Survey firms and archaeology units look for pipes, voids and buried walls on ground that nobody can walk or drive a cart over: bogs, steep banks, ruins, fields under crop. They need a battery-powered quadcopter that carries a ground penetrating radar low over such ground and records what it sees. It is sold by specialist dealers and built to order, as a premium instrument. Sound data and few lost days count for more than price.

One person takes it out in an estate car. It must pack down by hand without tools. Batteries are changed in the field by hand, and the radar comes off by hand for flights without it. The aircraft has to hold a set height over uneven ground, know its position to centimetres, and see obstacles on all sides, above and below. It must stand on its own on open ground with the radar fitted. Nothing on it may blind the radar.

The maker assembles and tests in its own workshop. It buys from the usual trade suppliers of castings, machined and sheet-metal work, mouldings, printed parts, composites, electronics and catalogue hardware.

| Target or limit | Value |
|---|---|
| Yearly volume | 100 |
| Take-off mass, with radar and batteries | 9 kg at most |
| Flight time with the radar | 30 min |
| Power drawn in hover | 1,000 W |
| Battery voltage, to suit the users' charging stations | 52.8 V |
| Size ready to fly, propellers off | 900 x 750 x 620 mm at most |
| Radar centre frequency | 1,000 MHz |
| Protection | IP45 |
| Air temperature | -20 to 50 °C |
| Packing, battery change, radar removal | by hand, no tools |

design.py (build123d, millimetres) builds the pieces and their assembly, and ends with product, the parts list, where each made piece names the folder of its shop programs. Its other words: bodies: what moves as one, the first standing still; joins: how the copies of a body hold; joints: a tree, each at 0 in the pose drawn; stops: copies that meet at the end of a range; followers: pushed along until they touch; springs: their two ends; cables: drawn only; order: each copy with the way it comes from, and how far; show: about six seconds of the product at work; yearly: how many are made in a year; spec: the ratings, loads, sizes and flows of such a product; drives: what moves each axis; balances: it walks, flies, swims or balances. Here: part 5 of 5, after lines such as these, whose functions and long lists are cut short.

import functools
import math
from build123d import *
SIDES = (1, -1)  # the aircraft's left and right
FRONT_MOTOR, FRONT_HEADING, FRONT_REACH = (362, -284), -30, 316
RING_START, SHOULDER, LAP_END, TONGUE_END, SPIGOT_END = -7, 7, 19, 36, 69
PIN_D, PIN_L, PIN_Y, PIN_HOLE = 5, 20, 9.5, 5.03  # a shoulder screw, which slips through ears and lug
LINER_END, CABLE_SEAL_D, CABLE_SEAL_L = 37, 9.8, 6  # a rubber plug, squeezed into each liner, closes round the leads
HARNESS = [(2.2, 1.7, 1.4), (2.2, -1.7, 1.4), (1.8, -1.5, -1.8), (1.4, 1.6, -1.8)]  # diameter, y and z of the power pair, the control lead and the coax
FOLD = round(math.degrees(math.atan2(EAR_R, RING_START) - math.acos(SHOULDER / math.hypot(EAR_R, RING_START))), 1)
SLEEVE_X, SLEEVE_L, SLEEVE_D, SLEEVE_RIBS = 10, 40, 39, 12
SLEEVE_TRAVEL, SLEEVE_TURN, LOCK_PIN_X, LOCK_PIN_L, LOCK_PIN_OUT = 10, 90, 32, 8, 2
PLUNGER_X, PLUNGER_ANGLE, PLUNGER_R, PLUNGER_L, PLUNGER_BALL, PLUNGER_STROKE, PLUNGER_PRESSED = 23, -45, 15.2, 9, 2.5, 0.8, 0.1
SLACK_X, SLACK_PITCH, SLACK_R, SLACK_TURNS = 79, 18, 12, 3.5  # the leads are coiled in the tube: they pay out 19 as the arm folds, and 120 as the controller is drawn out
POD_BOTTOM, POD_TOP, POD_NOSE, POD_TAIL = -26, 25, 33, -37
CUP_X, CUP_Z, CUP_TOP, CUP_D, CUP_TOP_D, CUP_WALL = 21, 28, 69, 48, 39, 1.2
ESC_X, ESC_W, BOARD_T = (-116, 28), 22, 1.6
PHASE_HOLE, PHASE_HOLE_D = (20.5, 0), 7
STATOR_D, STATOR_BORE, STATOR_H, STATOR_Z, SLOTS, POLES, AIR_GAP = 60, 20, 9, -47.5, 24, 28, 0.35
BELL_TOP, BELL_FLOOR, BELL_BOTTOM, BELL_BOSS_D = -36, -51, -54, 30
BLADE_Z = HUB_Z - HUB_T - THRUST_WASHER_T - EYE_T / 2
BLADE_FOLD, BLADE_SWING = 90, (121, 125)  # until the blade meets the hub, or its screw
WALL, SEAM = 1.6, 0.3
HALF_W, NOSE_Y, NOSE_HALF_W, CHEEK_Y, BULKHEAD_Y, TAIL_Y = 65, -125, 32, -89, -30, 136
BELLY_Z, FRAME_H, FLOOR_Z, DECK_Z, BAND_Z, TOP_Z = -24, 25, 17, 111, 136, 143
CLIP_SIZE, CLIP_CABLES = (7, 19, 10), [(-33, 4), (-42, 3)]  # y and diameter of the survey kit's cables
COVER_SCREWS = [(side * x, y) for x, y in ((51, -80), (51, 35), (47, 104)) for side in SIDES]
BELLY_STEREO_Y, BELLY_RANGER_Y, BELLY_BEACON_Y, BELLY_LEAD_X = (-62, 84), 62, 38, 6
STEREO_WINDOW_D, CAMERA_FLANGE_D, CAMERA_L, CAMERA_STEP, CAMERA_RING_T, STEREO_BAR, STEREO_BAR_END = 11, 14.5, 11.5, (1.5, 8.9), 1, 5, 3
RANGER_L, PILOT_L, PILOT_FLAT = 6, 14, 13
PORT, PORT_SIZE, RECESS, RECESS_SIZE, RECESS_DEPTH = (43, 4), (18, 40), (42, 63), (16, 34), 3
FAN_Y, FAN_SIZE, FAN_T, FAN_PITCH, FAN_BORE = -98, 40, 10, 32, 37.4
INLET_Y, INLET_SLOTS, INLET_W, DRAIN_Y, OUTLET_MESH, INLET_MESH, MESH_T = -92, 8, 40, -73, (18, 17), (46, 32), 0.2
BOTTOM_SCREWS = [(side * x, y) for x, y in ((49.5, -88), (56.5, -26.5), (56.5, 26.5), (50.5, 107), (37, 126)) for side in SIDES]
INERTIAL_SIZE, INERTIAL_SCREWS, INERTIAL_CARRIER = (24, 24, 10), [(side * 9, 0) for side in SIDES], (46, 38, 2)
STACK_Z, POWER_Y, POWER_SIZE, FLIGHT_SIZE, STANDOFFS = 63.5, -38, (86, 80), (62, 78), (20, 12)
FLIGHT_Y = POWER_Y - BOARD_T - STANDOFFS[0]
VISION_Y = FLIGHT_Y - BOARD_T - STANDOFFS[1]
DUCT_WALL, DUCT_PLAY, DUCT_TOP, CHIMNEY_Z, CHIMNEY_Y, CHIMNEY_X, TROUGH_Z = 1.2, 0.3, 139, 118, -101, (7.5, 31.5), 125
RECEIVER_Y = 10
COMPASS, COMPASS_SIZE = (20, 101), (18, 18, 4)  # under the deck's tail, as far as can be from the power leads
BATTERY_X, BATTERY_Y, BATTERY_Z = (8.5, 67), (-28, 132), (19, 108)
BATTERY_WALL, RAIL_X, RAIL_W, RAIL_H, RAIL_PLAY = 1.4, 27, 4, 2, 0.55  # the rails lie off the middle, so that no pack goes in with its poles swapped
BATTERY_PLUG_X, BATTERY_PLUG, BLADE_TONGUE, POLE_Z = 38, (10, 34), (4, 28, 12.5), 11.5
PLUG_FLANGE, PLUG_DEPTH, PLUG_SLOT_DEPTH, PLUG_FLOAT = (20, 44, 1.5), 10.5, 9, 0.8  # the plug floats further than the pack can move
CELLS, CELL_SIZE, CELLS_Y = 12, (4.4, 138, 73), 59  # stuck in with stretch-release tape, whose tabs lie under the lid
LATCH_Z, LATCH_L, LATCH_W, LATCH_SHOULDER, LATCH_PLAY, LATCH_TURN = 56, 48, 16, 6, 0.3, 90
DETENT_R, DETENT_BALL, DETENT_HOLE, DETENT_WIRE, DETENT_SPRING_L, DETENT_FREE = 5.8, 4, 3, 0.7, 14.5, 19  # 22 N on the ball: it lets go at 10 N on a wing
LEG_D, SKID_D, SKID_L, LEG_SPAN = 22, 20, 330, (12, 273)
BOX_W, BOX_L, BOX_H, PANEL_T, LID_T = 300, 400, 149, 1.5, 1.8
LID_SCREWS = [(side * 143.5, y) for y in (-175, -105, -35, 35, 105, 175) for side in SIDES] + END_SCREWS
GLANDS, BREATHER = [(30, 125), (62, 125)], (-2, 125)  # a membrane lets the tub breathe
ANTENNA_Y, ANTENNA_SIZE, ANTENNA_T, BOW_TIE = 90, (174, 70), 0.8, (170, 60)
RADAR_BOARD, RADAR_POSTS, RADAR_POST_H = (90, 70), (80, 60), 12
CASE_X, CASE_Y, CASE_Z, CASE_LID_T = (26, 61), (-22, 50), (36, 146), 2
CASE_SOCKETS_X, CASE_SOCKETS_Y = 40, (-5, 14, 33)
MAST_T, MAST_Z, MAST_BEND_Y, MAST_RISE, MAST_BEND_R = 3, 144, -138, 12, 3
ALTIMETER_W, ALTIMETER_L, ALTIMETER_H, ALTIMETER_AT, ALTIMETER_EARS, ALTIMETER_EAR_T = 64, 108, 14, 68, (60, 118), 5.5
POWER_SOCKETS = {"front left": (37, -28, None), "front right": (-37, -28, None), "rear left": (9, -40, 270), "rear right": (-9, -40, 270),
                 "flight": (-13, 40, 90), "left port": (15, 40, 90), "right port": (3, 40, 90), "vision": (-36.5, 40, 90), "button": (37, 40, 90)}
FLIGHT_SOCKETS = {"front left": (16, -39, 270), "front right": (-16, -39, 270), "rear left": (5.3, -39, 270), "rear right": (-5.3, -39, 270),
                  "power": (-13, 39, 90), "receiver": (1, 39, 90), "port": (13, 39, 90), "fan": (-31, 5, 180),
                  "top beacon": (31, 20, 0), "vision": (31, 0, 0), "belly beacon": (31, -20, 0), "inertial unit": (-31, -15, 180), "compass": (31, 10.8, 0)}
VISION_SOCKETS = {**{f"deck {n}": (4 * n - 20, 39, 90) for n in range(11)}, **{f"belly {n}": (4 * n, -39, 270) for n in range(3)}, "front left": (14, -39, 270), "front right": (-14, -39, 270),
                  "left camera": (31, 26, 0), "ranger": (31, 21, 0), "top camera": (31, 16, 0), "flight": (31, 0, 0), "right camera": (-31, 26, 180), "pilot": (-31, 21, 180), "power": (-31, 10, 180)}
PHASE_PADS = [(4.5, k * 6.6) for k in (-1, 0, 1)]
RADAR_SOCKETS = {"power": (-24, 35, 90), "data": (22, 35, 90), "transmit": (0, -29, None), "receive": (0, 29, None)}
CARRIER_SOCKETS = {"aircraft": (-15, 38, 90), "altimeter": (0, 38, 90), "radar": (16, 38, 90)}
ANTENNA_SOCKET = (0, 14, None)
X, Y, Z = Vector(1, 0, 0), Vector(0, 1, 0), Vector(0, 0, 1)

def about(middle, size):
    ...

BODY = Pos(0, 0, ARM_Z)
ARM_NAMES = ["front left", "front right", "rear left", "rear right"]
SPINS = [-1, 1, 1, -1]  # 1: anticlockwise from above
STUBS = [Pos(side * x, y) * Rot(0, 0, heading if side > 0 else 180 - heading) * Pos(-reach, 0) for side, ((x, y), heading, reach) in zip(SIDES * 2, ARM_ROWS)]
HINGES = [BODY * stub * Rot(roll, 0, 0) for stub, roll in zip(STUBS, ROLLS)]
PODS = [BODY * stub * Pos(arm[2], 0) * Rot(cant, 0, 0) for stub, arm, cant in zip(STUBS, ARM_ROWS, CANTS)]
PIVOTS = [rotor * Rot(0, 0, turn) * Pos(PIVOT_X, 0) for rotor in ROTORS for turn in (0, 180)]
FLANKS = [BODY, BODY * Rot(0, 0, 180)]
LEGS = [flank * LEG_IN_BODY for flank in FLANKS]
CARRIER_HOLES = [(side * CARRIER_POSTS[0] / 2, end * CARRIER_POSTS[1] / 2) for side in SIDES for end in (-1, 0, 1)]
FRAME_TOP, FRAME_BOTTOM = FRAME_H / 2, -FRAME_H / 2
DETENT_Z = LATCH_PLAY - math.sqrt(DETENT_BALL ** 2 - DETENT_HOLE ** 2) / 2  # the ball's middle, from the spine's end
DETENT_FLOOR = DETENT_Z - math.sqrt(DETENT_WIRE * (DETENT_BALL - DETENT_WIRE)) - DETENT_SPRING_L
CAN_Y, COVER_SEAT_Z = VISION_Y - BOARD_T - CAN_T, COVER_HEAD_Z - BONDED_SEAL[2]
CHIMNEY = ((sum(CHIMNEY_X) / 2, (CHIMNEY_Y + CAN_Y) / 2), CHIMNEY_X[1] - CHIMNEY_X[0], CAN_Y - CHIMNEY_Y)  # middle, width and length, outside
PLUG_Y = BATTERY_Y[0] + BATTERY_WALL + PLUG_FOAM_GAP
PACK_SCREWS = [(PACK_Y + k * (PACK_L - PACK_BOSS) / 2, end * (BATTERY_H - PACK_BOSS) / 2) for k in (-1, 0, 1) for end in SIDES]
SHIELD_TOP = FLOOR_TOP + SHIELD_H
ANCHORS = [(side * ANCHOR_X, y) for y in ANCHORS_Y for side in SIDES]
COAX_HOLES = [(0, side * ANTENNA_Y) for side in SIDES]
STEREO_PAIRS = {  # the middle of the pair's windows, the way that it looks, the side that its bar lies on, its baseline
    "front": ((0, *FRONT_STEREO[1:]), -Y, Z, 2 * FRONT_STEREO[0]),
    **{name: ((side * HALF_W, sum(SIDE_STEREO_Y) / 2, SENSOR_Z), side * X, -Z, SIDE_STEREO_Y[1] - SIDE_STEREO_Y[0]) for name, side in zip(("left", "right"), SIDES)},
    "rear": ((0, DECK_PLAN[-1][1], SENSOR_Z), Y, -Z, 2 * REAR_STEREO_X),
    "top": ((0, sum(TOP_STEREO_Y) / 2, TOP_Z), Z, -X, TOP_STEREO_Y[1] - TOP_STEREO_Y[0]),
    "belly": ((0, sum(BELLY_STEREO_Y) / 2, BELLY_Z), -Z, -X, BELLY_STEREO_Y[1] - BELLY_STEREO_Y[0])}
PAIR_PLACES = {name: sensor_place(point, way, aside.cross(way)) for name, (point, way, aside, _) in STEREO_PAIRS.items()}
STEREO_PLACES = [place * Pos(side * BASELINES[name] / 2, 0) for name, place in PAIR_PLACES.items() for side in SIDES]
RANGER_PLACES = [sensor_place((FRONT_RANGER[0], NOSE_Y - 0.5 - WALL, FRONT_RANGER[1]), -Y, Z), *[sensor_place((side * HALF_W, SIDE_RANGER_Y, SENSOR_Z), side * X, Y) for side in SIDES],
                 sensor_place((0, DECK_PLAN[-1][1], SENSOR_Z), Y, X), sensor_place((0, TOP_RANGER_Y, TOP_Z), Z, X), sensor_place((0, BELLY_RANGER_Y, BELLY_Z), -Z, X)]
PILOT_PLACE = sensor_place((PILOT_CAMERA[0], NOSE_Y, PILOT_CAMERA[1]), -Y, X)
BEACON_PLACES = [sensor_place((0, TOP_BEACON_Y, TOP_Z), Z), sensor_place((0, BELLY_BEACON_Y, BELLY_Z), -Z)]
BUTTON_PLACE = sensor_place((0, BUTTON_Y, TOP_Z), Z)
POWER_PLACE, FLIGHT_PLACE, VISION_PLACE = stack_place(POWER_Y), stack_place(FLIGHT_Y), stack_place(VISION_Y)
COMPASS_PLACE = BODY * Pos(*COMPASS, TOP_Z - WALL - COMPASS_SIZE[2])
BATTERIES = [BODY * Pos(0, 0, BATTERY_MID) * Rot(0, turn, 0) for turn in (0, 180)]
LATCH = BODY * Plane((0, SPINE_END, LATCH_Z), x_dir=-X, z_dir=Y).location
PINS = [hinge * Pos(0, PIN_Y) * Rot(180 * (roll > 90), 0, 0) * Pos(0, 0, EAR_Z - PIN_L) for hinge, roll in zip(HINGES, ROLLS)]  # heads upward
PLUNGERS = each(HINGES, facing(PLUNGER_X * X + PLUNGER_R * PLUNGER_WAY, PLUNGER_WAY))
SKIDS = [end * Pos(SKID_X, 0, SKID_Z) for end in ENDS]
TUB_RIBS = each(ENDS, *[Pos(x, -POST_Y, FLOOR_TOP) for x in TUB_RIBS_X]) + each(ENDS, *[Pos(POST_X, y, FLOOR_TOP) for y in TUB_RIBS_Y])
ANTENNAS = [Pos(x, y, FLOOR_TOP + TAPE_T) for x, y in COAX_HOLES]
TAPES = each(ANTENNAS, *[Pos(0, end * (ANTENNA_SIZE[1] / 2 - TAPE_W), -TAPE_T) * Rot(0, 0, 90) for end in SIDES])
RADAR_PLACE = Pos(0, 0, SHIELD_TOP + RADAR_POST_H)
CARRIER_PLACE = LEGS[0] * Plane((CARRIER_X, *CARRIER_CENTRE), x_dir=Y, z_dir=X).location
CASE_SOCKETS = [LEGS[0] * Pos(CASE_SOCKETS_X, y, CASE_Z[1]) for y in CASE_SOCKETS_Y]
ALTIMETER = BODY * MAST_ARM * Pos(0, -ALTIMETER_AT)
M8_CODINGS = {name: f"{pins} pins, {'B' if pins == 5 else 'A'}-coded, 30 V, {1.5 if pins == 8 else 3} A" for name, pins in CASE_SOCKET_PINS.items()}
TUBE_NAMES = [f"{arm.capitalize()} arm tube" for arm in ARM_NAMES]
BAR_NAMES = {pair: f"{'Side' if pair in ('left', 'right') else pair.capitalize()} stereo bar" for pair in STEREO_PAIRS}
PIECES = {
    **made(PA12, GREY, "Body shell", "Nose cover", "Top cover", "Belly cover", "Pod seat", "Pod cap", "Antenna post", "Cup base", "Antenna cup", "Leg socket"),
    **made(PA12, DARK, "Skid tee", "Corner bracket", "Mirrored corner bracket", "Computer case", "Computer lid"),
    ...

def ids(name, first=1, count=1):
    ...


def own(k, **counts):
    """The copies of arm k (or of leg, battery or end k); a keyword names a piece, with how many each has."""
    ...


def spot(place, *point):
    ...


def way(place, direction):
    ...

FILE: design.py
def put(names, direction=None, travel=40, place=Location()):
    return {"put": names, **({"from": way(place, direction), "travel": travel} if direction else {})}


def group(name, *steps):
    return {"group": name, "steps": list(steps)}


ROOTS = ["Front left hinge root-1", "Front right hinge root-1", *ids("Rear hinge root", 1, 2)]
TUBES = [f"{name}-1" for name in TUBE_NAMES]
BLADES = ids("Clockwise propeller blade", 1, 2) + ids("Anticlockwise propeller blade", 1, 4) + ids("Clockwise propeller blade", 3, 2)
MASTS = [own(k, Antenna_post=1, Link_antenna=1) for k in range(2)] + [own(k, Cup_base=1, Satellite_antenna=1, Antenna_cup=1) for k in range(2)]
BRACKETS = ids("Corner bracket", 1, 2) + ids("Mirrored corner bracket", 1, 2)
BODIES, JOINS, JOINTS, STOPS, FOLLOWERS, ORDER = {"frame": ["Centre frame-1"]}, [], [], [], [], []

for k, arm in enumerate(ARM_NAMES):
    hinge, pod_place, mast = HINGES[k], PODS[k], MASTS[k]
    tongue, seat, cap, base, stator, windings, spacer, lens, lamp, bell, shaft, magnets, sleeve, ring = own(
        k, Hinge_tongue=1, Pod_seat=1, Pod_cap=1, Motor_base=1, Motor_stator=1, Motor_windings=1, Bearing_spacer=1, Lamp_lens=1, Arm_lamp=1,
        Motor_bell=1, Motor_shaft=1, Motor_magnet_ring=1, Arm_sleeve=1, Sleeve_O_ring=1)
    outer, inner, washers, waves = own(k, Bearing_outer_ring=2), own(k, Bearing_inner_ring=2), own(k, Blade_washer=4), own(k, Blade_wave_washer=2)
    blades, lock_pins, tube_dowels, discs = BLADES[2 * k:2 * k + 2], own(k, Bayonet_pin=2), own(k, Tube_dowel=2), own(k, Hinge_disc_spring=2)
    plunger, ball, pod_dowel, bridge, thermal_pad, controller, pod_seal, cone = own(
        k, Plunger_body=1, Plunger_ball=1, Pod_dowel=1, Heat_bridge=1, Thermal_pad=1, Speed_controller=1, Pod_seal=1, Cone_ring=1)
    (root_liner, tongue_liner), (root_seal, tongue_seal), cushions = own(k, Root_cable_bush=1, Tongue_cable_bush=1), own(k, Cable_seal=2), own(k, Controller_pad=4)
    BODIES[f"{arm} arm"] = [tongue, tongue_liner, tongue_seal, *lock_pins, plunger, TUBES[k], *tube_dowels, seat, cap, pod_seal, pod_dowel, bridge, thermal_pad, controller, *cushions,
                            base, stator, windings, spacer, lens, lamp, *outer, *mast,
                            *own(k, Motor_cable_bush=1, Pod_insert=4, Pod_screw=4, Motor_sleeve=4, Motor_screw=4, Phase_lead_bush=3, Bus_capacitor=4, Controller_spacer=4, Controller_screw=4, Antenna_screw=1)]
    BODIES[f"{arm} plunger"] = [ball]
    BODIES[f"{arm} sleeve"] = [sleeve, cone, ring]
    BODIES[f"{arm} rotor"] = [bell, shaft, magnets, *inner, *washers, *waves,
                              *own(k, Preload_washer=1, Shaft_washer=1, Shaft_screw=1, Propeller_hub=1, Hub_screw=2, Pivot_bush=2, Clamp_plate=1, Pivot_screw=2)]
    JOINS += [[f"Root dowel-{k + 1}", "Centre frame-1", "press"], *[[part, tongue, "glue"] for part in (*lock_pins, *tube_dowels, TUBES[k])],
              *[[part, seat, "glue"] for part in (pod_dowel, TUBES[k], *own(k, Motor_sleeve=4))], [pod_seal, cap, "glue"], [mast[0], cap, "glue"], *[[part, bridge, "glue"] for part in (thermal_pad, *own(k, Phase_lead_bush=3))], [cone, sleeve, "glue"],
              [stator, base, "glue"], *[[race, base, "glue"] for race in outer], [lens, cap, "glue"], [lamp, lens, "glue"], *[[part, mast[0], "glue"] for part in mast[1:]],
              [shaft, bell, "press"], [magnets, bell, "glue"], *[[cushion, controller, "glue"] for cushion in cushions], [root_seal, root_liner, "press"], [tongue_seal, tongue_liner, "press"],
              *[[insert, seat, "press"] for insert in own(k, Pod_insert=4)], *[[can, controller, "solder"] for can in own(k, Bus_capacitor=4)],
              *[[bush, host, "glue"] for bush, host in zip((root_liner, tongue_liner, *own(k, Motor_cable_bush=1)), (ROOTS[k], tongue, base))]]
    # To fold: blades outward, sleeve turned and drawn back; a rear arm goes under the front one
    stowed = lambda name: {f"{name} blade 1": -BLADE_FOLD, f"{name} blade 2": BLADE_FOLD, f"{name} sleeve.turn": -SLEEVE_TURN, f"{name} sleeve.slide": SLEEVE_TRAVEL}
    before = stowed(arm) if k < 2 else {**stowed(ARM_NAMES[k - 2]), f"{ARM_NAMES[k - 2]} fold": FOLD, **stowed(arm)}
    JOINTS += [{"name": f"{arm} fold", "type": "hinge", "on": "frame", "moves": f"{arm} arm", "at": spot(hinge, 0, PIN_Y, 0), "axis": way(hinge, Z), "range": [0, FOLD], "after": before,
                "holds_by": [discs[1], tongue]},
               {"name": f"{arm} sleeve", "type": "turn-slide", "on": f"{arm} arm", "moves": f"{arm} sleeve", "at": spot(hinge, SLEEVE_X, 0, 0), "axis": way(hinge, X),
                "range": {"turn": [-SLEEVE_TURN, 0], "slide": [0, SLEEVE_TRAVEL]}, "after": {f"{arm} sleeve.turn": -SLEEVE_TURN}, "holds_by": [ring, TUBES[k]]},
               {"name": f"{arm} plunger", "type": "slide", "on": f"{arm} arm", "moves": f"{arm} plunger", "at": spot(PLUNGERS[k], 0, 0, 0), "axis": way(PLUNGERS[k], -Z),
                "range": [-PLUNGER_PRESSED, round(PLUNGER_STROKE - PLUNGER_PRESSED, 2)]},
               {"name": f"{arm} rotor", "type": "hinge", "on": f"{arm} arm", "moves": f"{arm} rotor", "at": spot(pod_place, 0, 0, BELL_FLOOR), "axis": way(pod_place, Z)}]
    STOPS += [{"joint": f"{arm} fold", "at": end, "between": [tongue, ROOTS[k]]} for end in (0, FOLD)]
    FOLLOWERS.append({"joint": f"{arm} plunger", "between": [ball, sleeve, cone], "toward": -1})
    for n, copy in enumerate(blades):
        BODIES[f"{arm} blade {n + 1}"] = [copy]
        JOINTS.append({"name": f"{arm} blade {n + 1}", "type": "hinge", "on": f"{arm} rotor", "moves": f"{arm} blade {n + 1}", "at": spot(PIVOTS[2 * k + n], 0, 0, BLADE_Z),
                       "axis": way(pod_place, Z), "range": sorted((-SPINS[k] * BLADE_SWING[0], SPINS[k] * BLADE_SWING[1])), "holds_by": [washers[2 * n + 1], copy]})
    from_above, from_below = (lambda names, far=40: put(names, Z, far, pod_place)), (lambda names, far=40: put(names, -Z, far, pod_place))
    ORDER += [
        group(f"{arm} bell", put([bell]), from_above([shaft]), from_above([magnets])),
        group(f"{arm} motor", put([base]), from_above(own(k, Motor_cable_bush=1)), from_below([outer[0], inner[0]]), from_below([spacer]), from_below([outer[1], inner[1]]), from_below([stator, windings]), from_below([f"@{arm} bell"]),
              from_above(own(k, Preload_washer=1)), from_above(own(k, Shaft_washer=1)), from_above(own(k, Shaft_screw=1))),
        group(f"{arm} sleeve", put([sleeve]), put([ring], X, 20, hinge)),
        group(f"{arm} tube", put([tongue]), put([cone], X, 70, hinge), put([plunger, ball], Z, 15, PLUNGERS[k]), put([tongue_liner], X, 70, hinge), put([tongue_seal], X, 45, hinge), put([TUBES[k]], X, 40, hinge),
              *[put([pin], side * Y, 20, hinge) for pin, side in zip(tube_dowels, SIDES)],
              put([f"@{arm} sleeve"], X, FRONT_REACH, hinge), *[put([pin], side * Y, 20, hinge) for pin, side in zip(lock_pins, SIDES)]),
        group(f"{arm} springs", put(discs[:1]), put(discs[1:], -Z, 5, hinge)),
        group(f"{arm} lamp", put([lens]), put([lamp], -X, 10, pod_place)),
        group(f"{arm} antenna", put(mast[:1]), *([from_below(mast[1:], 70)] if k < 2 else [from_above(mast[1:2]), from_above(mast[2:], 50)])),
        group(f"{arm} board", put([controller]), from_above(own(k, Bus_capacitor=4))),
        group(f"{arm} controller", put([bridge]), from_above([thermal_pad, *own(k, Phase_lead_bush=3)]), from_above(own(k, Controller_spacer=4)), from_above([f"@{arm} board"]), from_above(own(k, Controller_screw=4)),
              from_below(cushions[::2]), from_above(cushions[1::2])),
        group(f"{arm} seat", put([seat]), from_above(own(k, Pod_insert=4)), from_below(own(k, Motor_sleeve=4))),
        group(f"{arm} cap", put([cap]), from_below([pod_seal])),
        group(f"{arm} arm", put([ROOTS[k]]), put([root_liner], X, 90, hinge), put([root_seal], X, 40, hinge), put([f"@{arm} tube"], X, 40, hinge), put([f"@{arm} springs"], Y, 20, hinge), put(own(k, Hinge_shim=1), Y, 20, hinge),
              put(own(k, Hinge_pin=1), Z, 40, PINS[k]), put(own(k, Hinge_washer=1), -Z, 15, PINS[k]), put(own(k, Hinge_nut=1), -Z, 15, PINS[k]),
              put([f"@{arm} seat"], X, 30, pod_place), from_below([pod_dowel]), put([f"@{arm} controller"], X, 160, pod_place), from_below([f"@{arm} motor"]), from_below(own(k, Motor_screw=4), 50),
              from_above([f"@{arm} cap"]), from_above(own(k, Pod_screw=4)), put([f"@{arm} lamp"], X, 10, pod_place),
              from_above([f"@{arm} antenna"]), put(own(k, Antenna_screw=1), -X, 10, pod_place),
              from_below(own(k, Propeller_hub=1)), from_below(own(k, Hub_screw=2)), from_below(own(k, Pivot_bush=2)), from_below(washers[::2]), from_below(blades), from_below(washers[1::2]),
              from_below(waves), from_below(own(k, Clamp_plate=1)), from_below(own(k, Pivot_screw=2)))]

for k, side in enumerate(("left", "right")):
    case, lid, gasket, cells, cushion, plug = own(k, Battery_case=1, Battery_lid=1, Battery_gasket=1, Cell_pack=1, Plug_cushion=1, Battery_plug=1)
    inserts, screws = own(k, Pack_insert=len(PACK_SCREWS)), own(k, Pack_screw=len(PACK_SCREWS))
    BODIES[f"{side} battery"] = [case, lid, gasket, cells, cushion, plug, *inserts, *screws]
    JOINS += [[insert, case, "press"] for insert in inserts]
    socket, ferrule, key, collar, ring, leg, tee, skid = own(k, Leg_socket=1, Leg_ferrule=1, Leg_key_pin=1, Leg_collar=1, Leg_ring=1, Leg_tube=1, Skid_tee=1, Skid_tube=1)
    JOINS += [[cells, case, "glue"], [plug, cushion, "glue"], [ferrule, socket, "glue"], [key, ferrule, "press"], [ring, leg, "glue"]]
    JOINS += [[part, tee, "glue"] for part in (leg, skid, *own(k, Skid_dowel=1))]
    JOINS += [[cap, skid, "press"] for cap in own(k, Skid_cap=2)] + [[bracket, skid, "clamp"] for bracket in BRACKETS[k::2]]
    JOINTS.append({"name": f"{side} battery", "type": "slide", "on": "frame", "moves": f"{side} battery", "at": spot(BATTERIES[k], RAIL_X, 50, 0), "axis": [0, 1, 0],
                   "range": [0, BATTERY_Y[1] - BATTERY_Y[0]], "comes_out": True, "after": {"battery latch": LATCH_TURN}})
    ORDER += [group(f"{side} plug", put([plug]), put([cushion], -Y, 10)),
              group(f"{side} battery", put([case]), put(inserts, -X, 10, BATTERIES[k]), put([f"@{side} plug"], -X, 50, BATTERIES[k]), put([cells], -X, 70, BATTERIES[k]),
                    put([gasket], -X, 10, BATTERIES[k]), put([lid], -X, 25, BATTERIES[k]), put(screws, -X, 15, BATTERIES[k])),
              group(f"{side} collar", put([collar]), put(own(k, Collar_O_ring=1), Z, 30, LEGS[k])),
              group(f"{side} socket", put([socket]), put([ferrule], -Z, 30, LEGS[k]), put([key], Y, 40))]
    for n, end in ((k, -1), (k + 2, 1)):
        JOINS += [[insert, BRACKETS[n], "press"] for insert in own(n, Bar_insert=4, Clamp_insert=1)]
        ORDER.append(group(f"bracket {n + 1}", put([BRACKETS[n]]), put(own(n, Bar_insert=4), end * Y, 10, SKIDS[k]), put(own(n, Clamp_insert=1), -X, 10, SKIDS[k])))
    ORDER.append(group(f"{side} leg", put([tee]), put([skid], Y, SKID_L), put(own(k, Skid_dowel=1), Z, 50, LEGS[k]), put([leg], Z, 50, LEGS[k]), put([f"@{side} collar"], Z, 60, LEGS[k]), put([ring], Z, 50, LEGS[k]),
                       *[step for n, end, cap in ((k, -1, 2), (k + 2, 1, 1)) for step in (
                           put([f"@bracket {n + 1}"], end * Y, 60, SKIDS[k]), put(own(n, Clamp_thumb_screw=1), X, 25, SKIDS[k]), put(ids("Skid cap", 2 * k + cap), end * Y, 20, SKIDS[k]))]))

BODIES["battery latch"], BODIES["latch detent"], BODIES["port cover"] = ["Battery latch-1", "Latch O-ring-1"], ["Detent ball-1"], ["Port cover-1"]
JOINTS.append({"name": "port cover", "type": "slide", "on": "frame", "moves": "port cover", "at": spot(BODY, -PORT[0], PORT[1], TOP_Z), "axis": [0, 0, 1], "range": [0, 10], "comes_out": True,
               "holds_by": ["Port cover-1", "Top cover-1"]})
JOINTS.append({"name": "battery latch", "type": "hinge", "on": "frame", "moves": "battery latch", "at": spot(LATCH, 0, 0, 0), "axis": [0, 1, 0], "range": [0, LATCH_TURN],
               "holds_by": ["Detent ball-1", "Battery latch-1"]})
JOINTS.append({"name": "latch detent", "type": "slide", "on": "frame", "moves": "latch detent", "at": spot(LATCH, 0, -DETENT_R, DETENT_Z), "axis": [0, -1, 0], "range": [0, 1]})
FOLLOWERS.append({"joint": "latch detent", "between": ["Detent ball-1", "Battery latch-1"], "toward": -1})
SPRINGS = [{"copy": "Detent spring-1", "from": ["frame", spot(LATCH, 0, -DETENT_R, DETENT_FLOOR)], "to": ["latch detent", spot(LATCH, 0, -DETENT_R, DETENT_FLOOR + DETENT_SPRING_L)]}]
STOPS += [{"joint": "battery latch", "at": end, "between": ["Battery latch-1", "Latch stop pin-1"]} for end in (0, LATCH_TURN)]

STEREO, RINGS, RANGERS = ids("Stereo camera", 1, 12), ids("Camera ring", 1, 12), ids("Range sensor", 1, 6)
BARS = [f"{name}-{1 + (pair == 'right')}" for pair, name in BAR_NAMES.items()]
WALLS, POSTS = ids("Tub end", 1, 2) + ids("Tub side", 1, 2), ids("Tub corner post", 1, 4) + ids("Tub rib", 1, len(TUB_RIBS))
IN_NOSE, IN_BELLY = [RANGERS[0], "Pilot camera-1"], [RANGERS[5], "Beacon-2", "Inlet mesh-1"]
IN_DECK = [RANGERS[4], "Beacon-1", "Power button-1", "Compass-1", *ids("Port socket", 1, 2), *ids("Outlet mesh", 1, 2)]
STUCK_TO = {
    "Nose cover-1": [*RINGS[:2], *IN_NOSE], "Body shell-1": [*RINGS[2:8], *RANGERS[1:4], "Satellite receiver-1", "Latch stop pin-1", *ids("Socket gasket", 1, 2)],
    "Top cover-1": [*RINGS[8:10], *IN_DECK], "Belly cover-1": IN_BELLY, "Bottom plate-1": BARS[5:],
    **{camera: [ring, BARS[n // 2]] for n, (camera, ring) in enumerate(zip(STEREO, RINGS))},
    "Vision and radio module-1": ["Heat sink-1"], "Computer case-1": ["Vent membrane-1"],
    "Tub floor-1": [*WALLS, "Tub floor core-1", *ids("Shield anchor", 1, len(ANCHORS))], "Tub inner floor-1": ["Tub floor core-1", *ids("Foam tape", 1, len(TAPES))],
    **{f"Tub end-{k + 1}": ["Tub floor core-1", *own(k, Tub_rib=2)] for k in range(2)},
    **{f"Antenna board-{k + 1}": own(k, Foam_tape=2) for k in range(2)}, "Tub ledge-1": WALLS, "Radar lid-1": ids("Hanger lug", 1, 4),
    "Antenna shield-1": [*ids("Shield partition", 1, 3), *ids("Absorber", 1, 2)],
    **{f"Tub side-{k + 1}": ["Tub floor core-1", *own(k, Tub_corner_pad=2), *ids("Tub rib", 5 + 3 * k, 3)] for k in range(2)},
    **{f"Tub corner post-{n + 1}": [f"Tub end-{n // 2 + 1}", f"Tub side-{side}"] for n, side in enumerate((1, 2, 2, 1))}}
# The port plug is held by its contacts and its seal, and pulls out by hand
PRESSED_IN = {"Body shell-1": [*ids("Stack insert", 1, 4), "Latch insert-1"], "Top cover-1": ids("Deck insert", 1, 4), "Computer case-1": ids("Strap insert", 1, 4),
              "Port socket-1": ["Port plug-1"], **{f"Hanger lug-{n}": [f"Hanger insert-{n}"] for n in range(1, 5)}}
JOINS += [[part, host, how] for hosts, how in ((STUCK_TO, "glue"), (PRESSED_IN, "press")) for host, parts in hosts.items() for part in parts]
JOINS += [[socket, "Power board-1", "solder"] for socket in ids("Battery socket", 1, 2)] + [["Computer module-1", "Carrier board-1", "solder"]]


def from_inside(names, places):
    """Sensors go into their windows from behind, after they are lowered into the deck."""
    return [{"put": [name], "path": [way(place, -8 * Z), [0, 0, 30]]} for name, place in zip(names, places)]


PAIRS = [f"@{pair} pair" for pair in STEREO_PAIRS]
ORDER += [group(f"{pair} pair", put([BARS[n]]), *([put(["Bottom plate-1"], -Z), put(ids("Plate grommet", 1, 2), -Z)] if pair == "belly" else []), put(STEREO[2 * n:2 * n + 2], Z, 20, place), put(RINGS[2 * n:2 * n + 2], Z, 10, place))
          for n, (pair, place) in enumerate(PAIR_PLACES.items())]
ORDER += [
    group("power board", put(["Power board-1"]), put(ids("Battery socket", 1, 2), Y)),
    group("inertial unit", put(["Inertial carrier-1"]), put(["Inertial unit-1"], Z), put(ids("Inertial screw", 1, 2), -Z), put(ids("Damping ball", 1, 4), Z)),
    group("nose", put(["Nose cover-1"]), put(IN_NOSE, Y), put(PAIRS[:1], Y)),
    group("belly", put(["Belly cover-1"]), put(IN_BELLY, Z)),
    group("deck", put(["Top cover-1"]), put(IN_DECK, -Z), put(PAIRS[4:5], -Z), put([*PRESSED_IN["Top cover-1"], "Port cover-1"], Z)),
    group("shell", put(["Body shell-1"]), put(ids("Stack insert", 1, 4), -Y, 100), put(["Latch insert-1", "Latch stop pin-1"], Y),
          *from_inside(RANGERS[1:4] + PAIRS[1:4], RANGER_PLACES[1:4] + list(PAIR_PLACES.values())[1:4]), put(["Satellite receiver-1"], Z)),
    group("lid", put(["Radar lid-1"]), put(ids("Hanger lug", 1, 4), Z), put(ids("Lug screw", 1, 4), -Z), put(own(0, Hanger_insert=2), -Y), put(own(1, Hanger_insert=2), Y), put([*ids("Cable gland", 1, 2), "Vent plug-1"], Z), put(ids("Gland nut", 1, 3), -Z)),
    group("shield", put(["Antenna shield-1"]), put(ids("Coax grommet", 1, 2), Z), put(ids("Radar standoff", 1, 4), Z), put(ids("Radar board screw", 1, 8)[::2], -Z, 90), put(ids("Shield partition", 1, 3), -Z, 90),
          put(ids("Absorber", 1, 2), -Z, 90), put(["Radar board-1"], Z), put(ids("Radar board screw", 1, 8)[1::2], Z)),
    group("radar", put(["Tub floor-1"]), put(["Tub floor core-1"], Z), put(["Tub inner floor-1"], Z), put(ids("Shield anchor", 1, len(ANCHORS)), Z),
          put(["Tub side-1"], X), put(["Tub side-2"], -X), put(["Tub end-1"], -Y), put(["Tub end-2"], Y), put(POSTS, Z, BOX_H), put(["Tub ledge-1"], Z),
          put(own(0, Tub_corner_pad=2), X), put(own(1, Tub_corner_pad=2), -X),
          put(ids("Foam tape", 1, len(TAPES)), Z, BOX_H), put(ids("Antenna board", 1, 2), Z, BOX_H), put(["@shield"], Z, BOX_H), put(ids("Shield screw", 1, len(ANCHORS)), Z, BOX_H),
          put(["Lid gasket-1"], Z), put(ids("Lid spacer", 1, len(LID_SCREWS)), Z),
          put(["@lid"], Z), put(ids("Lid screw", 1, len(LID_SCREWS)), Z)),
    group("carrier", put(["Carrier board-1"]), put(ids("Module standoff", 1, 2), X, 20, LEGS[0]), put(ids("Module screw", 1, 4)[::2], -X, 20, LEGS[0]), put(["Computer module-1"], X, 20, LEGS[0]),
          put(ids("Module screw", 1, 4)[1::2], X, 20, LEGS[0])),
    group("computer", put(["Computer case-1"]), put(ids("Strap insert", 1, 4), -X, 10, LEGS[0]), {"put": ["Vent membrane-1"], "path": [way(LEGS[0], 5 * Z), way(LEGS[0], 40 * X)]},
          put(["@carrier"], X, 40, LEGS[0]), put(ids("Carrier screw", 1, len(CARRIER_HOLES)), X, 40, LEGS[0]),
          put([f"{name} socket-1" for name in M8_CODINGS], Z, 20, LEGS[0]), {"put": ids("Socket nut", 1, 3), "path": [way(LEGS[0], -11 * Z), way(LEGS[0], 40 * X)]},
          put(["Computer gasket-1"], X, 20, LEGS[0]), put(["Computer lid-1"], X, 20, LEGS[0]), put(ids("Computer lid screw", 1, 4), X, 20, LEGS[0])),
    group("altimeter", put(["Altimeter bracket-1"]), put(["Altimeter-1"], Z, 30, ALTIMETER), put(ids("Altimeter screw", 1, 4), -Z, 20, ALTIMETER)),
    put(["Centre frame-1"]), put(ids("Root dowel", 1, 4), -Z), put(["@inertial unit"], -Z), put(["@shell"], Z), put(ids("Shell screw", 1, 4), -Z), put(["Hull screw-1"], X), put(["Hull screw-2"], -X),
    {"put": ["@power board"], "path": [[0, -21, 0], [0, 0, 130]]}, put(ids("Long standoff", 1, 4), -Y, 100), put(ids("Socket gasket", 1, 2), Y, 20),
    # Each arm comes whole, with root, harness and plugs, and is plugged in while nose, deck and underside are open
    *[put([f"@{arm} arm"], X, 50, HINGES[k]) for k, arm in enumerate(ARM_NAMES)], put(ids("Root screw", 1, 16)[::2], Z), put(ids("Root screw", 1, 16)[1::2], -Z),
    put(["Flight controller-1"], -Y, 80), put(ids("Short standoff", 1, 4), -Y, 80), put(["Vision and radio module-1"], -Y, 70), put(ids("Stack screw", 1, 4), -Y, 70), put(["Heat sink-1"], -Y, 60),
    put(["Fan frame-1", "Fan rotor-1"], -Y, 50), put(["Air duct-1"], -Y, 50), put(ids("Fan screw", 1, 4), -Z), put(PAIRS[5:], -Z), put(ids("Plate screw", 1, len(BOTTOM_SCREWS)), -Z),
    put(["@nose"], -Y), put(ids("Nose screw", 1, 4) + ids("Chin screw", 1, 2), -Y), put(["Deck gasket-1"], Z), put(["@deck"], Z),
    *[put(own(k, Bonded_seal_ring=1, Bonded_seal_lip=1), Z, 10) for k in range(len(COVER_SCREWS))], put(ids("Cover screw", 1, len(COVER_SCREWS)), Z),
    *[step for k, side in enumerate(("left", "right")) for step in (put([f"@{side} socket"], X, 40, FLANKS[k]), put(own(k, Socket_screw=4), X, 20, FLANKS[k]))],
    put(["@belly"], -Z), put(ids("Belly screw", 1, 4), -Z),
    put(["@left leg"], -Z, 40, LEGS[0]), put(["@right leg"], -Z, 40, LEGS[1]),

    put(["@computer"], X, 30, LEGS[0]), put(ids("Computer strap", 1, 2), -X, 30, LEGS[0]), put(ids("Strap screw", 1, 4), -X, 20, LEGS[0]), put([f"{name} plug-1" for name in M8_CODINGS], Z, 15, LEGS[0]),
    put(["Crossbar-1"], -Y), put(["Crossbar-2"], Y), put(ids("Bar screw", 1, 4) + ids("Bar screw", 13, 4), -Y), put(ids("Bar screw", 5, 8), Y),
    put(["@radar"], -Z, 100), put(own(0, Hanger_knob=2), -Y), put(own(1, Hanger_knob=2), Y),
    put(["@altimeter"], Z), put(ids("Deck thumb screw", 1, 4), Z), put(["Port plug-1"], Z), put(["Cable clip-1"], X), put(["Clip screw-1"], X),
    put(["@left battery"], Y, 170), put(["@right battery"], Y, 170), put(["Detent spring-1"], Y), put(["Detent ball-1"], Y), put(["Battery latch-1"], Y), put(["Latch O-ring-1"], Y), put(ids("Latch screw"), Y)]


def lead(d, finish, *runs):
    """A cable along runs (body, place, corners), with a bend of 3.5 diameters' radius at each corner."""
    corners = [(body, Vector(spot(place, *point))) for body, place, points in runs for point in points]
    legs = [b - a for (_, a), (_, b) in zip(corners, corners[1:])]
    ways = [leg.normalized() for leg in legs]
    needs = [0, *[d * max(1, 3.5 * math.tan(math.radians(a.get_angle(b)) / 2)) for a, b in zip(ways, ways[1:])], 0]
    fits = [min(1, 0.97 * leg.length / (a + b)) if a + b else 1 for leg, a, b in zip(legs, needs, needs[1:])]
    stations = [(*corners[0], ways[0])]
    for k, (body, at) in enumerate(corners[1:-1], 1):
        reach = needs[k] * min(fits[k - 1:k + 1])
        stations += [(body, at - ways[k - 1] * reach, ways[k - 1]), (body, at + ways[k] * reach, ways[k])]
    stations.append((*corners[-1], ways[-1]))
    return {"d": d, "finish": f"{finish} rubber", "through": [[body, [round(v, 2) for v in at], [round(v, 3) for v in heading]] for body, at, heading in stations]}


def out_of(board, socket, run, high=2.1, aside=0):
    """The first straight of a cable that is plugged into a board."""
    x, y, heading = socket
    out, across = (Z, X) if heading is None else (X.rotate(Axis.Z, heading), Y.rotate(Axis.Z, heading))
    mouth = Vector(x, y, BOARD_T + high) + across * aside
    return "frame", board, [mouth, mouth + out * run]


def into(*where, **how):
    body, board, points = out_of(*where, **how)
    return body, board, points[::-1]


def via(*points, place=BODY):
    return "frame", place, points


def behind(place, depth, run):
    return via((0, 0, -depth), (0, 0, -depth - run), place=place)


def through_clip(y, d, top):
    return [(HALF_W + d / 2, y, z) for z in (top, DECK_Z - 10)]


def to_vision(name, run=7):
    return into(VISION_PLACE, VISION_SOCKETS[name], run, -BOARD_T - 1.3)


# Rails
#   52.8 V, 20 A in hover and 60 A peak: two packs, each behind its protection switch with precharge, which the power button works
#       -> an ideal diode for each pack on the power board, so that neither can feed the other
#       -> one XT30 pair to each speed controller (15 A peak) -> three phases to its motor; the controller makes 12 V for its gates and the arm lamp
#       what one motor gives back the others take, and a controller stops braking at 56 V; surge diodes hold the bus under 74 V at 40 A, and all that hangs on it bears 75 V or more; the packs are charged in a station of their own
#   24 V, 4 A: converter on the power board, with its own fuse -> a fuse for each expansion port -> survey computer, which makes 12 V, 2 A for radar and altimeter, and its own 5 V
#   5 V, 4 A: converter with its own fuse -> vision module (2.9 A with the cameras and range sensors, which it feeds at 3.3 V), fan and beacons (0.65 A, behind resettable fuses)
#   5 V, 1 A: converter with its own fuse, for the flight controller, inertial unit and receiver alone (0.65 A); the 4 A rail backs it up through a diode
# Drivers and inputs
#   motors: sensorless bridges on the speed controllers, commanded and stopped over the CAN bus from the flight controller, with a pulse line each as backup; no brake, encoder or stop button
#   fan and beacons: switches on the flight controller; inertial unit: its SPI; compass: an I2C bus of its own; satellite receiver, vision module and left port: its serial lines
#   link antennas: coax to the vision module; satellite antennas: coax to the receiver; bow-ties: coax to the radar board; radar: Ethernet, altimeter: serial, both to the computer
VISION_LEAD_Y = VISION_Y + 1.3
FLIGHT_LEAD_Y, LOW_RUN, HIGH_RUN = FLIGHT_Y - BOARD_T - 2.1, DECK_Z + 5, DECK_Z + 10.5
CABLES = []
for k, arm in enumerate(ARM_NAMES):
    side, front, stub, pod_place, link = SIDES[k % 2], k < 2, BODY * STUBS[k], PODS[k], f"{arm} arm"

    def outward(strand):
        """Through the hinge's two seals, and round the coil, in which the four leads lie side by side."""
        _, y, z = HARNESS[strand]
        turn = math.copysign(45 if y > 0 else 135, z)
        coil = [(SLACK_R * Y).rotate(Axis.X, turn + 90 * n) + (SLACK_X + SLACK_PITCH * n / 4) * X for n in range(round(4 * SLACK_TURNS))]
        return [("frame", stub, [(-66, y, z), (RING_START, y, z)]), (link, stub, [(LINER_END - CABLE_SEAL_L, y, z), (LINER_END + 15, y, z), *coil[:-1], Vector(coil[-1].X, 0.8 * coil[-1].Y, 0.8 * coil[-1].Z)])]
    for pole, colour in zip(SIDES, ("red", "black")):
        lane = side * (23 + 1.3 * pole)
        start = ([out_of(POWER_PLACE, POWER_SOCKETS[arm], 8, 9, side * 2.5 * pole), via((side * (36 + 2.5 * pole), -57, -5), (lane, -78, -5))] if front else
                 [out_of(POWER_PLACE, POWER_SOCKETS[arm], 29, 2.5, side * 2.5 * pole), via((lane, -16, -7.5), (lane, 92, -7.5))])
        hand = side * pole * (1 if front else -1)
        CABLES.append(lead(2.2, colour, *start, *outward(hand < 0), (link, pod_place, [(ESC_X[0] - 9, 2.5 * hand, 3.3), (ESC_X[0], 2.5 * hand, 3.3)])))
    CABLES.append(lead(1.8, "grey", out_of(FLIGHT_PLACE, FLIGHT_SOCKETS[arm], 33), via((side * 19, -82, -8.5)) if front else via((side * 18, -20, -9.5), (side * 18, 92, -9.5)),
                       *outward(2), (link, pod_place, [(ESC_X[0] - 14, 0, -2.9), (ESC_X[0], 0, -2.9)])))
    start = (out_of(VISION_PLACE, VISION_SOCKETS[arm], 28, -BOARD_T - 1.3) if front else
             via((side * 3, RECEIVER_Y + 30, LOW_RUN), (side * 3, 76, LOW_RUN), (side * 3, 76, -1.3), (side * 14, 94, -1.3)))
    end = [(18, 0, 5.5), (18, 0, 36), (24, 0, 36)] if front else [(CUP_X, 0, 5.5), (CUP_X, 0, CUP_Z)]
    CABLES.append(lead(1.4, "black", start, *outward(3), (link, pod_place, [(ESC_X[0] - 12, 9.4, 3.6), (-25, 9.4, 3.6), (2, 8.6, 5.5), *end])))
    for n, (x, y) in enumerate(PHASE_PADS, -1):
        down = (PHASE_HOLE[0] + 1.9 - 1.1 * abs(n), 1.6 * n)
        CABLES.append(lead(1.8, "black", (link, pod_place, [(x, y, 0), (x, y, -11.5), (*down, -12), (*down, STATOR_Z + STATOR_H + 2)])))
    CABLES.append(lead(1.2, "white", (link, pod_place, [(ESC_X[1], 0, -2.3), (POD_NOSE, 0, -2.3)])))

# Cameras and range sensors: the deck's leads run side by side to the top edge of the vision module, the nose's round the air duct
CAMERA_BACK, SENSOR_TURN = CAMERA_RING_T + CAMERA_L, CAMERA_RING_T + CAMERA_L + 7
DECK_STEREO = [place for place in STEREO_PLACES[2:10] if place.position.Y > CAN_Y]
TOP_FRONT_STEREO = min(STEREO_PLACES[8:10], key=lambda place: place.position.Y)
DECK_SENSORS = sorted([(place, CAMERA_BACK) for place in DECK_STEREO] + [(place, RANGER_L) for place in RANGER_PLACES[1:5]],
                      key=lambda sensor: (round(sensor[0].position.X), -sensor[0].position.Y * sensor[0].position.X))
for n, (place, depth) in enumerate(DECK_SENSORS):
    turn = spot(BODY.inverse() * place, 0, 0, -SENSOR_TURN)
    CABLES.append(lead(1.2, "black", behind(place, depth, SENSOR_TURN - depth), via((VISION_SOCKETS[f"deck {n}"][0], max(turn[1] - 14, -60), HIGH_RUN)),
                       to_vision(f"deck {n}", HIGH_RUN - STACK_Z - FLIGHT_SIZE[1] / 2)))
CABLES += [lead(1.2, "black", behind(place, CAMERA_BACK, 10), to_vision("left camera" if place.position.X > 0 else "right camera")) for place in STEREO_PLACES[:2]]
CABLES += [lead(1.2, "black", behind(RANGER_PLACES[0], RANGER_L, 8), via((20, -103, 100), (38, -96, 90)), to_vision("ranger")),
           lead(1.2, "black", behind(PILOT_PLACE, PILOT_L, 5), via((-20, -102, 100), (-38, -96, 90)), to_vision("pilot")),
           lead(1.2, "black", behind(TOP_FRONT_STEREO, CAMERA_BACK, 4.5), via((36, -108, 125), (38, -88, 110)), to_vision("top camera"))]
BELLY_RUN = -5.8
for n, (place, depth) in enumerate([*[(place, CAMERA_BACK) for place in sorted(STEREO_PLACES[10:], key=lambda place: place.position.Y)], (Pos(BELLY_LEAD_X, 0) * RANGER_PLACES[5], RANGER_L)]):
    along = [via((2 * n, place.position.Y - 12, BELLY_RUN), (2 * n, -30, BELLY_RUN))] * (n > 0)
    CABLES.append(lead(1.2, "black", behind(place, depth, BELLY_RUN - BELLY_Z - WALL - depth), *along, to_vision(f"belly {n}", STACK_Z - FLIGHT_SIZE[1] / 2 - BELLY_RUN)))

# The packs' leads are long enough to be joined to the plug outside the case, and are folded in after
for name, place in zip(("left battery", "right battery"), BATTERIES):
    (inner, outer), y, board_y = about(BATTERY_PLUG_X, BATTERY_PLUG[0]), PLUG_Y + PLUG_DEPTH - 4.5, CELLS_Y - CELL_SIZE[1] / 2 - 4
    CABLES += [lead(4, colour, (name, place, [(inner, y, pole * 9), (15, y, pole * 9), (15, board_y - 3, pole * 34.5), (52, board_y - 2, pole * 28)])) for pole, colour in zip(SIDES, ("red", "black"))]
    CABLES.append(lead(2, "white", (name, place, [(outer, y, -12), (59, y, -12), (59, board_y - 1, 24)])))

PORT_UNDER, GLAND_TOP = TOP_Z - 10.5, BOX_H + 22
CABLES += [
    lead(1.8, "grey", out_of(POWER_PLACE, POWER_SOCKETS["flight"], 9), into(FLIGHT_PLACE, FLIGHT_SOCKETS["power"], 10)),
    lead(2.2, "red", out_of(POWER_PLACE, POWER_SOCKETS["vision"], 12, 3.7), via((-44, VISION_LEAD_Y, LOW_RUN)), to_vision("power", 13)),
    *[lead(2.2, "red", out_of(POWER_PLACE, POWER_SOCKETS[name], 13, 3.7), via((side * 30, -27, LOW_RUN), (side * PORT[0], PORT[1] - 5, LOW_RUN), (side * PORT[0], PORT[1] - 5, PORT_UNDER)))
      for side, name in zip(SIDES, ("left port", "right port"))],
    lead(1.2, "white", out_of(POWER_PLACE, POWER_SOCKETS["button"], 24), via((8, 40, DECK_Z + 16.5)), via((0, 0, -14), (0, 0, -7), place=BUTTON_PLACE)),
    *[lead(1.5, colour, out_of(FLIGHT_PLACE, FLIGHT_SOCKETS["receiver"], 13.5, aside=side), via((FLIGHT_SOCKETS["receiver"][0] - side, RECEIVER_Y - 30, LOW_RUN)))
      for side, colour in zip(SIDES, ("red", "black"))],
    lead(1.5, "grey", out_of(FLIGHT_PLACE, FLIGHT_SOCKETS["port"], 16), via((36, -30, LOW_RUN + 3), (PORT[0] - 3, PORT[1] + 5, LOW_RUN + 3), (PORT[0] - 3, PORT[1] + 5, PORT_UNDER))),
    lead(1.2, "white", out_of(FLIGHT_PLACE, FLIGHT_SOCKETS["fan"], 11), via((-42, -68, 30), (-32, FAN_Y + 8, FRAME_TOP + FAN_T / 2), (-FAN_SIZE / 2, FAN_Y + 8, FRAME_TOP + FAN_T / 2))),
    lead(1.2, "white", out_of(FLIGHT_PLACE, FLIGHT_SOCKETS["top beacon"], 7), via((38, FLIGHT_LEAD_Y, DECK_Z + 19), (12, 0, DECK_Z + 19)), via((0, 0, -11), (0, 0, -4), place=BEACON_PLACES[0])),
    lead(1.2, "white", out_of(FLIGHT_PLACE, FLIGHT_SOCKETS["belly beacon"], 6), via((31, -68, 20), (31, -68, -10), (12, -30, -10), (10, 26, -10)), via((0, 0, -12.4), (0, 0, -4), place=Pos(BELLY_LEAD_X, 0) * BEACON_PLACES[1])),
    lead(1.5, "grey", out_of(FLIGHT_PLACE, FLIGHT_SOCKETS["vision"], 7), to_vision("flight")),
    lead(1.5, "grey", out_of(FLIGHT_PLACE, FLIGHT_SOCKETS["compass"], 10), via((41, FLIGHT_LEAD_Y, DECK_Z + 19), (28, -20, DECK_Z + 19), (*COMPASS, DECK_Z + 19)), via((0, 0, 0), place=COMPASS_PLACE)),
    lead(1.5, "grey", out_of(FLIGHT_PLACE, FLIGHT_SOCKETS["inertial unit"], 7), via((-31, -68, 20), (-31, -68, -2), (-29, -18, -2), (-29, 0, 4), (-INERTIAL_SIZE[0] / 2, 0, 4))),
    # survey kit: through the clip, down the tower's recess and the left leg
    lead(4, "dark grey", via((PORT[0], PORT[1] - PORT_SIZE[1] / 2, TOP_Z + 2.2), (PORT[0] + 4, -24, TOP_Z + 2.2), *through_clip(*CLIP_CABLES[0], TOP_Z + 2.2), (69, -34, -16)),
         via((12, -22, 228), (14, -14, 196), (CASE_SOCKETS_X, CASE_SOCKETS_Y[0], 182), (CASE_SOCKETS_X, CASE_SOCKETS_Y[0], CASE_Z[1] + 12), place=LEGS[0])),
    lead(3, "black", via((20, ALTIMETER_L / 2, 1.7), (20, ALTIMETER_AT, 2), place=ALTIMETER), via((20, -62, MAST_Z + MAST_T + 2), *through_clip(*CLIP_CABLES[1], MAST_Z + MAST_T + 2), (68, -39, -16)),
         via((17, -24, 230), (19, -4, 200), (CASE_SOCKETS_X, CASE_SOCKETS_Y[1], 182), (CASE_SOCKETS_X, CASE_SOCKETS_Y[1], CASE_Z[1] + 12), place=LEGS[0])),
    *[lead(4, "black", via((CASE_SOCKETS_X + aside, CASE_SOCKETS_Y[2], CASE_Z[1] + 12), (CASE_SOCKETS_X + aside, CASE_SOCKETS_Y[2], 176 + aside), (0, 62, 176 + aside), place=LEGS[0]),
           via((x + 22, y - 12, GLAND_TOP + 44), (x, y, GLAND_TOP + 22), (x, y, SHIELD_TOP + RADAR_POST_H + 8), place=Location()), into(RADAR_PLACE, RADAR_SOCKETS[name], 30, high))
      for (x, y), name, aside, high in zip(GLANDS, ("power", "data"), (2.1, -2.1), (3.7, 6.5))],
    *[lead(2.5, "grey", via((0, 0, -12), (0, 0, -15), place=place), into(CARRIER_PLACE, socket, 3)) for place, socket in zip(CASE_SOCKETS, CARRIER_SOCKETS.values())],
    *[lead(1.4, "black", via((*RADAR_SOCKETS[name][:2], BOARD_T + 1.5), (x, y, BOARD_T + 1.5), place=RADAR_PLACE),
           via((0, 0, ANTENNA_T + 1.5), (*ANTENNA_SOCKET[:2], ANTENNA_T + 1.5), place=antenna)) for name, (x, y), antenna in zip(("transmit", "receive"), COAX_HOLES, ANTENNAS)]]

ROTOR_RUN = {f"{arm} rotor": spin * 2160 for arm, spin in zip(ARM_NAMES, SPINS)}
UNLOCKED = {joint: value for arm in ARM_NAMES for joint, value in stowed(arm).items()}
SHOW = [{"move": ROTOR_RUN, "seconds": 3.5, "steady": True},
        {"move": {joint: value for joint, value in UNLOCKED.items() if not joint.endswith("slide")}, "seconds": 0.7}, {"move": UNLOCKED, "seconds": 0.3},
        *[{"move": {f"{arm} fold": FOLD for arm in pair}, "seconds": 1} for pair in (ARM_NAMES[:2], ARM_NAMES[2:])]]

product = {
    "name": "Survey quadcopter with ground penetrating radar",
    "yearly": 100,
    "pieces": PIECES,
    "bodies": BODIES,
    "joins": JOINS,
    "joints": JOINTS,
    "stops": STOPS,
    "followers": FOLLOWERS,
    "springs": SPRINGS,
    "drives": [{"joint": f"{arm} rotor", "by": own(k, Motor_stator=1, Motor_magnet_ring=1), "rated": 0.9, "peak": 1.5, "speed": 30000} for k, arm in enumerate(ARM_NAMES)],
    "balances": True,
    "order": ORDER,
    "cables": CABLES,
    "show": SHOW,
    "spec": {"grams": 8700,  # an estimate: 6.3 kg of aircraft with its packs, and 2.4 kg of radar, mount and survey kit
             "volts": 52.8, "watts": 1000, "run_hours": 0.5, "rpm": 3300,  # in hover
             "ip": 45,  # deck, packs, pods, computer and radar have gaskets, and the hinges seals; the nose seam laps, and the air duct drains past the varnished boards
             "flows": [{"of": "air", "in": spot(BODY, 0, INLET_Y, BELLY_Z + 2 * WALL), "out": spot(BODY, *CHIMNEY[0], DUCT_TOP)}],  # cooling air, from the belly through fan and heat sink to the grille
             "use": "aircraft, outdoor", "celsius": [-20, 50], "hot": dict.fromkeys(ids("Cell pack", 1, 2), 30)},  # the packs warm themselves in frost
}
